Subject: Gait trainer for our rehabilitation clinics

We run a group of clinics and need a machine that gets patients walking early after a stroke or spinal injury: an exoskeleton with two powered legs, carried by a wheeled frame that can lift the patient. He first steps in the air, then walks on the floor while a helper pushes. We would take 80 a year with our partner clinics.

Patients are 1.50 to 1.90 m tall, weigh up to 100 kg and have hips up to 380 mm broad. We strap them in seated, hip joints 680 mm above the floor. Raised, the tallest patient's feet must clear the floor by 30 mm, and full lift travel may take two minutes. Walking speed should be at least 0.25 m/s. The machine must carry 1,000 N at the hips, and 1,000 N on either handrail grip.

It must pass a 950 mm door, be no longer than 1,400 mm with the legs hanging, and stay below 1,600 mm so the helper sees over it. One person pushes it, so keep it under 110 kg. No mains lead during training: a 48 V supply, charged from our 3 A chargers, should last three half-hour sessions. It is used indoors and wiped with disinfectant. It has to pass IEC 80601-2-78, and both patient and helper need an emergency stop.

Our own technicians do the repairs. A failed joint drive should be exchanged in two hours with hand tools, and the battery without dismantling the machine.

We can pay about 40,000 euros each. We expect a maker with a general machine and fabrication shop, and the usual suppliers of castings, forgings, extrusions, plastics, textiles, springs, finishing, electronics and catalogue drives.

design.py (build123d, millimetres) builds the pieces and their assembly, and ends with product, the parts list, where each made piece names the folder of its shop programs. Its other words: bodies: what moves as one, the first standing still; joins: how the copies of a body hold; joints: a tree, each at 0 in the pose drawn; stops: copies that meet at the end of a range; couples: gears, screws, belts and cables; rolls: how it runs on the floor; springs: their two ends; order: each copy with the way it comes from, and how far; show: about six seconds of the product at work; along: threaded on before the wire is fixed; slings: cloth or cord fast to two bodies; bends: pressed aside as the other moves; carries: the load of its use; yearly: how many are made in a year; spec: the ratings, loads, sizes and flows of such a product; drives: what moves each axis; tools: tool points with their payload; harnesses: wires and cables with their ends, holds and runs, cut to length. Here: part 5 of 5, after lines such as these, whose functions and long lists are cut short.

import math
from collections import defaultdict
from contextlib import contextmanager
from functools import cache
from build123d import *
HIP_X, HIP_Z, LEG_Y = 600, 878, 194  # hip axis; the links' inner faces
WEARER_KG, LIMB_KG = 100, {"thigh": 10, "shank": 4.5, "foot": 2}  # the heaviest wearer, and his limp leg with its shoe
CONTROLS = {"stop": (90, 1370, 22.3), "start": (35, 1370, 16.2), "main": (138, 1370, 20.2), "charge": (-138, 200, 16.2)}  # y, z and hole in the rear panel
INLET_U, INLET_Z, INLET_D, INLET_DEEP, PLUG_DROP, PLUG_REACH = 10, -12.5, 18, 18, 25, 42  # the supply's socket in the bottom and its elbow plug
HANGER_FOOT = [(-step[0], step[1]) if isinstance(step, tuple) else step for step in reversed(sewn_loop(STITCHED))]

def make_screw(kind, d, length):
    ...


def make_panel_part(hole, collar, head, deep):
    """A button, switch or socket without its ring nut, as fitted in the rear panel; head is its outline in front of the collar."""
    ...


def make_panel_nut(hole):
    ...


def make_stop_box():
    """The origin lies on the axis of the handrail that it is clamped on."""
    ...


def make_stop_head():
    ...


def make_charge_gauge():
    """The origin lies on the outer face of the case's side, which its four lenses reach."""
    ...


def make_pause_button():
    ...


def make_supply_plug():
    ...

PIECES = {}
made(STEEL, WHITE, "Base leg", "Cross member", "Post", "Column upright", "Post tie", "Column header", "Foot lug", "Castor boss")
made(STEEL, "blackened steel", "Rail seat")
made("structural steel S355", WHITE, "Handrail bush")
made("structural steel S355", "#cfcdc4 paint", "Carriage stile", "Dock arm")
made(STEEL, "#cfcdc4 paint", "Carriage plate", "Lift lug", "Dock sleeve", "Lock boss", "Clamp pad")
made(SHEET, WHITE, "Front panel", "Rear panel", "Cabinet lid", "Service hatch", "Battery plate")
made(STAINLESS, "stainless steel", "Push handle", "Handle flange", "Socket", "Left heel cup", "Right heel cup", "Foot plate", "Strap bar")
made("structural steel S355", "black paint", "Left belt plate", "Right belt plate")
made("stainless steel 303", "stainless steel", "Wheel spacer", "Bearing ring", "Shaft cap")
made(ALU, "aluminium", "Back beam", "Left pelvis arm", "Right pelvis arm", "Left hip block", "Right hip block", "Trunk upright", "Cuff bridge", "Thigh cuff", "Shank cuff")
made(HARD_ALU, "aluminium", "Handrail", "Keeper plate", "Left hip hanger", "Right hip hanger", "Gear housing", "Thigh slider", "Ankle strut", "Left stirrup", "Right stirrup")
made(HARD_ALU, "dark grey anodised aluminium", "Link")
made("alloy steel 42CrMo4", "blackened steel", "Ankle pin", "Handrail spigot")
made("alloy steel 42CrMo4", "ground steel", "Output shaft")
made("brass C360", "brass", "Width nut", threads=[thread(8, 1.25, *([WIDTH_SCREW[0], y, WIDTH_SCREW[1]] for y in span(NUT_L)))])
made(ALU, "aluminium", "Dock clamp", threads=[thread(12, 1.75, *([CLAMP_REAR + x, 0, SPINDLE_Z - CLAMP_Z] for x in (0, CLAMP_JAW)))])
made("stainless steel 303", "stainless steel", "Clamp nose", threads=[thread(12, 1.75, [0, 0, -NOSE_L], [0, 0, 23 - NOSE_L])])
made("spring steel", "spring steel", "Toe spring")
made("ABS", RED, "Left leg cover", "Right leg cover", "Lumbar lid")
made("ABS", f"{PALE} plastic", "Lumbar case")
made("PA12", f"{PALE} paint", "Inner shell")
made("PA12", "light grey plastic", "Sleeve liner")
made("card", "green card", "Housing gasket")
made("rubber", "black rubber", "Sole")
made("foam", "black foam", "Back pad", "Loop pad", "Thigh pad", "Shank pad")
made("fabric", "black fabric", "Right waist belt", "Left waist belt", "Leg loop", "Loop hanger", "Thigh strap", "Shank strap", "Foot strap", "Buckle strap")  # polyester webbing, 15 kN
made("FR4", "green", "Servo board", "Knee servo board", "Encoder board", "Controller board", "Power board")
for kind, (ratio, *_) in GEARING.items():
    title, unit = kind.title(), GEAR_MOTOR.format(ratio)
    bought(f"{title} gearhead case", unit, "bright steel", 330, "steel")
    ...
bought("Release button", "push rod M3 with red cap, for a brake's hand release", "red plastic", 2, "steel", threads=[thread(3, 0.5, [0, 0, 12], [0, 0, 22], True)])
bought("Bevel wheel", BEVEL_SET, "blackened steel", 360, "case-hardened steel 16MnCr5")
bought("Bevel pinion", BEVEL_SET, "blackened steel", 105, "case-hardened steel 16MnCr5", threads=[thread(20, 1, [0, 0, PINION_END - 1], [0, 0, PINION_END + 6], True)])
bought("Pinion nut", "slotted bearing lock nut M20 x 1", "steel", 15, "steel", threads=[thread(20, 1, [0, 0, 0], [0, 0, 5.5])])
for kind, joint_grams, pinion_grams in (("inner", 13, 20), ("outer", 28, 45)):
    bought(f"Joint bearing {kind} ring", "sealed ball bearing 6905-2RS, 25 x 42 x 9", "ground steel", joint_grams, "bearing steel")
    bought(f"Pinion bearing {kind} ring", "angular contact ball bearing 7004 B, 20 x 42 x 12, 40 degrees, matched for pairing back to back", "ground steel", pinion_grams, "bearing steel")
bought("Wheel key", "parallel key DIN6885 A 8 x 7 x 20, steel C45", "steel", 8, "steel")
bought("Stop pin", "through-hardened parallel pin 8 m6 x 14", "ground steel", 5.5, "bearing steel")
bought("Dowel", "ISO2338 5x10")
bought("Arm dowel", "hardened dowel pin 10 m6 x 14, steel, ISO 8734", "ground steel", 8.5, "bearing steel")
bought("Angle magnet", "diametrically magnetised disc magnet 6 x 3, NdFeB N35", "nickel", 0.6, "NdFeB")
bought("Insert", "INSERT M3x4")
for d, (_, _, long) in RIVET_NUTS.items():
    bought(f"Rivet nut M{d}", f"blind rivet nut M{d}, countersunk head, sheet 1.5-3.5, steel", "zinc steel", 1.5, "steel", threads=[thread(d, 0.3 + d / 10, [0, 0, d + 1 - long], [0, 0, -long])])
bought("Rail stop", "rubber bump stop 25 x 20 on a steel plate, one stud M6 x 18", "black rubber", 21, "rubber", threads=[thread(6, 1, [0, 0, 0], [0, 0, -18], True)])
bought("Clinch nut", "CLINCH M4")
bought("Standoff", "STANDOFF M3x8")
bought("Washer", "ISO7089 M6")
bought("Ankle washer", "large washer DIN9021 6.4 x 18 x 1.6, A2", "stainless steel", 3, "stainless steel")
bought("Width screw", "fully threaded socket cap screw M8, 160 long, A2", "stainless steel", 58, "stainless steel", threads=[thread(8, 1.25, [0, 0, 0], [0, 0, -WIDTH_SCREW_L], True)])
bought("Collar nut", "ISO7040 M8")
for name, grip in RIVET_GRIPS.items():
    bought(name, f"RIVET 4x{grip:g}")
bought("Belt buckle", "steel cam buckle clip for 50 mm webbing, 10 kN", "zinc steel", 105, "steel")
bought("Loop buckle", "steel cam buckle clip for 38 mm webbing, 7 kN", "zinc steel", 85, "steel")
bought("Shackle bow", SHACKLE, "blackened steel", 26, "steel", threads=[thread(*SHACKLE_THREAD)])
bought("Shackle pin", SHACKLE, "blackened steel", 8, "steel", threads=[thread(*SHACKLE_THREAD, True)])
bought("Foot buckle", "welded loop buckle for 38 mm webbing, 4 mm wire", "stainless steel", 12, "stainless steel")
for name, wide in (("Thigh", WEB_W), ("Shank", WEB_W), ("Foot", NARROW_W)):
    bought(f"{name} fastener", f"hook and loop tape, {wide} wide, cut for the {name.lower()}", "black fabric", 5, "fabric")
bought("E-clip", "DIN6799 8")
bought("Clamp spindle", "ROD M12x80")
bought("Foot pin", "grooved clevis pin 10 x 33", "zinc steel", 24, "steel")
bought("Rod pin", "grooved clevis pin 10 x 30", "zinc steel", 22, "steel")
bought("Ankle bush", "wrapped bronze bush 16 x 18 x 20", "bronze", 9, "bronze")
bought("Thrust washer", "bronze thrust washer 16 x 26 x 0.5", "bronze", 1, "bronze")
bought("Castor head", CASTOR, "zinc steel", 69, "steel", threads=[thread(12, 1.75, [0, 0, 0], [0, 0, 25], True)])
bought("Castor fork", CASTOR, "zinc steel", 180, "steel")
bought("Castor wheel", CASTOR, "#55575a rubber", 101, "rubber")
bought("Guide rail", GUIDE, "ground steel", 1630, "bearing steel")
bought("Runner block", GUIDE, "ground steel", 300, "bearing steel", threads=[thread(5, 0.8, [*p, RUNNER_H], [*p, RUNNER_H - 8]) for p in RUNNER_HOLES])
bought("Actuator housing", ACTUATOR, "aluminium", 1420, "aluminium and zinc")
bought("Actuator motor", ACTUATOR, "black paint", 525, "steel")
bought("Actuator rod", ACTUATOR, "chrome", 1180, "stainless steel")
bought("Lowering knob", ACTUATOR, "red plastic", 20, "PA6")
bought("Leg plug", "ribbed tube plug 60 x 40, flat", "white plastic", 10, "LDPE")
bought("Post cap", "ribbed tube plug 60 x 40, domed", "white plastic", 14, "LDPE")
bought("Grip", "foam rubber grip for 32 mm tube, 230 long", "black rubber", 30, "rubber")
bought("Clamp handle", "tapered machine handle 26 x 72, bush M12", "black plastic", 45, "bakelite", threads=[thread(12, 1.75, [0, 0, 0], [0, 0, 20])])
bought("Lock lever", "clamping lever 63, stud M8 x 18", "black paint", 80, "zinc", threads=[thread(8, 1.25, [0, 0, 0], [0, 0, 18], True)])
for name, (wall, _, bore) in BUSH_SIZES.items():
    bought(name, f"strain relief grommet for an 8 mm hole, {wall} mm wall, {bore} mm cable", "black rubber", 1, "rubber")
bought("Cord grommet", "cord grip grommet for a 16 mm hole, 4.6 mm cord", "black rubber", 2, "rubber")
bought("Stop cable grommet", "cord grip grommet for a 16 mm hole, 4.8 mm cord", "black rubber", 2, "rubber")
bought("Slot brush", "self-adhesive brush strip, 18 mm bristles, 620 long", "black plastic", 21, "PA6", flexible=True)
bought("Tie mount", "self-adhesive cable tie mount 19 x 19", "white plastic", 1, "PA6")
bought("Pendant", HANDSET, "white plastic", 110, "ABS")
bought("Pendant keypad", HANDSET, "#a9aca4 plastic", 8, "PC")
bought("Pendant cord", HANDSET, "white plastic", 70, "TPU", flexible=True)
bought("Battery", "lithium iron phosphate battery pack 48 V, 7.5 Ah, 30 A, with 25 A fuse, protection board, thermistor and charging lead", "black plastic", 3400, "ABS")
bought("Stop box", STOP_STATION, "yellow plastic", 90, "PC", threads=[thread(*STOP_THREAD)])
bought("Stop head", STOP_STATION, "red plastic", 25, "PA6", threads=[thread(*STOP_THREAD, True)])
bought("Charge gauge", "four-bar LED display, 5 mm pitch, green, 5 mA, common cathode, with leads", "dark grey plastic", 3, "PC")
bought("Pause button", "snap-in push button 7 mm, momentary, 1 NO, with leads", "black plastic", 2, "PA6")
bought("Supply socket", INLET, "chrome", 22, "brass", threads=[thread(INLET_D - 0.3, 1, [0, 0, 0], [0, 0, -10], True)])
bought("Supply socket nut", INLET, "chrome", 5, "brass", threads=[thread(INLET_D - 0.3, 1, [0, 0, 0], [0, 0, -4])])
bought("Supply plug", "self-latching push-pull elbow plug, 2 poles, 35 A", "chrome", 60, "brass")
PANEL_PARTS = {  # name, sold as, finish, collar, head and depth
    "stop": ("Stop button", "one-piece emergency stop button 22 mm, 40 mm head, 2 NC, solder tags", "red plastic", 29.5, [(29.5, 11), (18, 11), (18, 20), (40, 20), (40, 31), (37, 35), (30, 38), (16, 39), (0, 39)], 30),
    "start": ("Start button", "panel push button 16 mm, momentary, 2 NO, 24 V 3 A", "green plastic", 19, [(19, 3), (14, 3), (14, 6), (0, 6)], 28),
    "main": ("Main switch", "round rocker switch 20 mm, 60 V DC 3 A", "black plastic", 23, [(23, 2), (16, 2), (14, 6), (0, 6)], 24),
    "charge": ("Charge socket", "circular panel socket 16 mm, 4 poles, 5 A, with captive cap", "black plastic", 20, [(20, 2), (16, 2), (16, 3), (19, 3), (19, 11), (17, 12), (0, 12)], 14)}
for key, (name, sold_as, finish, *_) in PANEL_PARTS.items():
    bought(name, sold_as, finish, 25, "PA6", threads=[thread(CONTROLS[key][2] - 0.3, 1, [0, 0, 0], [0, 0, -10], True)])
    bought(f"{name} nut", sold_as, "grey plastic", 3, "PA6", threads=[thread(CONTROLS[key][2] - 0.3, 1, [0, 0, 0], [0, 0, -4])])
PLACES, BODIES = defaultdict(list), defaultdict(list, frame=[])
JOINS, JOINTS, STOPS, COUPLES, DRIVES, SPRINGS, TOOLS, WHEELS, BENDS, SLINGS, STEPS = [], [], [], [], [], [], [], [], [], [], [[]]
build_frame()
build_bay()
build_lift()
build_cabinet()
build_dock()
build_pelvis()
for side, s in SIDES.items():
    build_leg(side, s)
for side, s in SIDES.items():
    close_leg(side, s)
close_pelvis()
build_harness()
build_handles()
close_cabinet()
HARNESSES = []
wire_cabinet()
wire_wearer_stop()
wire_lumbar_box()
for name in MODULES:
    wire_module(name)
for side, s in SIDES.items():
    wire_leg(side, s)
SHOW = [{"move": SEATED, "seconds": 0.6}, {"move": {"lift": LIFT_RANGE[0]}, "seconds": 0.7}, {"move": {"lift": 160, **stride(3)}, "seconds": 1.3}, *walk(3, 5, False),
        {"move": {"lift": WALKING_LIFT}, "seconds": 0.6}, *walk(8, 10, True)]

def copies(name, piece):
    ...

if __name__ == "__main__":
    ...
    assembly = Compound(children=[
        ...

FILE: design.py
        *copies("Stop box", make_stop_box()),  # Stop box

        *copies("Stop head", make_stop_head()),  # Stop head
        *copies("Charge gauge", make_charge_gauge()),  # Charge gauge
        *copies("Pause button", make_pause_button()),  # Pause button
        *copies("Supply plug", make_supply_plug()),  # Supply plug
        *copies("Supply socket", make_panel_part(INLET_D, 22, [(22, 2), (14, 2), (14, -4.9), (15, -4.9), (15, -8), (0, -8)], INLET_DEEP)),  # Supply socket
        *copies("Supply socket nut", make_panel_nut(INLET_D)),  # Supply socket nut
        *copies("Stop button", make_panel_part(CONTROLS["stop"][2], *PANEL_PARTS["stop"][3:])),  # Stop button
        *copies("Stop button nut", make_panel_nut(CONTROLS["stop"][2])),  # Stop button nut
        *copies("Start button", make_panel_part(CONTROLS["start"][2], *PANEL_PARTS["start"][3:])),  # Start button
        *copies("Start button nut", make_panel_nut(CONTROLS["start"][2])),  # Start button nut
        *copies("Main switch", make_panel_part(CONTROLS["main"][2], *PANEL_PARTS["main"][3:])),  # Main switch
        *copies("Main switch nut", make_panel_nut(CONTROLS["main"][2])),  # Main switch nut
        *copies("Charge socket", make_panel_part(CONTROLS["charge"][2], *PANEL_PARTS["charge"][3:])),  # Charge socket
        *copies("Charge socket nut", make_panel_nut(CONTROLS["charge"][2])),  # Charge socket nut
        *copies("Button screw M3x6", make_screw("Button", 3, 6)),  # Button screw M3x6
        *copies("Button screw M3x8", make_screw("Button", 3, 8)),  # Button screw M3x8
        *copies("Button screw M4x8", make_screw("Button", 4, 8)),  # Button screw M4x8
        *copies("Button screw M4x10", make_screw("Button", 4, 10)),  # Button screw M4x10
        *copies("Button screw M4x14", make_screw("Button", 4, 14)),  # Button screw M4x14
        *copies("Button screw M4x16", make_screw("Button", 4, 16)),  # Button screw M4x16
        *copies("Button screw M5x10", make_screw("Button", 5, 10)),  # Button screw M5x10
        *copies("Button screw M5x14", make_screw("Button", 5, 14)),  # Button screw M5x14
        *copies("Button screw M5x16", make_screw("Button", 5, 16)),  # Button screw M5x16
        *copies("Button screw M5x20", make_screw("Button", 5, 20)),  # Button screw M5x20
        *copies("Button screw M6x8", make_screw("Button", 6, 8)),  # Button screw M6x8
        *copies("Button screw M6x12", make_screw("Button", 6, 12)),  # Button screw M6x12
        *copies("Button screw M6x20", make_screw("Button", 6, 20)),  # Button screw M6x20
        *copies("Button screw M6x25", make_screw("Button", 6, 25)),  # Button screw M6x25
        *copies("Button screw M6x40", make_screw("Button", 6, 40)),  # Button screw M6x40
        *copies("Cap screw M3x12", make_screw("Cap", 3, 12)),  # Cap screw M3x12
        *copies("Cap screw M4x12", make_screw("Cap", 4, 12)),  # Cap screw M4x12
        *copies("Cap screw M5x14", make_screw("Cap", 5, 14)),  # Cap screw M5x14
        *copies("Cap screw M5x16", make_screw("Cap", 5, 16)),  # Cap screw M5x16
        *copies("Cap screw M5x20", make_screw("Cap", 5, 20)),  # Cap screw M5x20
        *copies("Countersunk screw M3x25", make_screw("Countersunk", 3, 25)),  # Countersunk screw M3x25
        *copies("Countersunk screw M4x12", make_screw("Countersunk", 4, 12)),  # Countersunk screw M4x12
        *copies("Countersunk screw M4x25", make_screw("Countersunk", 4, 25)),  # Countersunk screw M4x25
        *copies("Countersunk screw M5x10", make_screw("Countersunk", 5, 10)),  # Countersunk screw M5x10
        *copies("Countersunk screw M5x12", make_screw("Countersunk", 5, 12)),  # Countersunk screw M5x12
        *copies("Countersunk screw M5x16", make_screw("Countersunk", 5, 16)),  # Countersunk screw M5x16
        *copies("Countersunk screw M5x20", make_screw("Countersunk", 5, 20)),  # Countersunk screw M5x20
        *copies("Countersunk screw M5x25", make_screw("Countersunk", 5, 25)),  # Countersunk screw M5x25
        *copies("Countersunk screw M6x20", make_screw("Countersunk", 6, 20)),  # Countersunk screw M6x20
        *copies("Countersunk screw M6x30", make_screw("Countersunk", 6, 30)),  # Countersunk screw M6x30
    ])

product = {
    "name": "Gait training exoskeleton on a wheeled lift frame",
    "yearly": 80,
    "pieces": PIECES,
    "bodies": BODIES,
    "joins": JOINS,
    "joints": JOINTS,
    "stops": STOPS,
    "couples": COUPLES,
    "springs": SPRINGS,
    "bends": BENDS,
    "slings": SLINGS,
    "drives": DRIVES,
    "tools": [*TOOLS, {"on": "Back beam-1", "at": [HIP_X, 0, HIP_Z], "payload_kg": WEARER_KG}],
    "rolls": {"along": [1, 0, 0], "wheels": WHEELS},
    "harnesses": HARNESSES,
    "order": STEPS[0],
    "show": SHOW,
    "carries": [{"on": ["Loop pad-1", "Loop pad-2"], "newtons": 1000}],  # the lifted wearer
    "spec": {"grams": 87000, "volts": 48,
             "loads": [{"on": "Grip-1", "newtons": 1000, "way": [0, 0, -1]}, {"on": "Back beam-1", "newtons": 1000, "way": [0, 0, -1], "at": [HIP_X, 0, HIP_Z]}]},
}
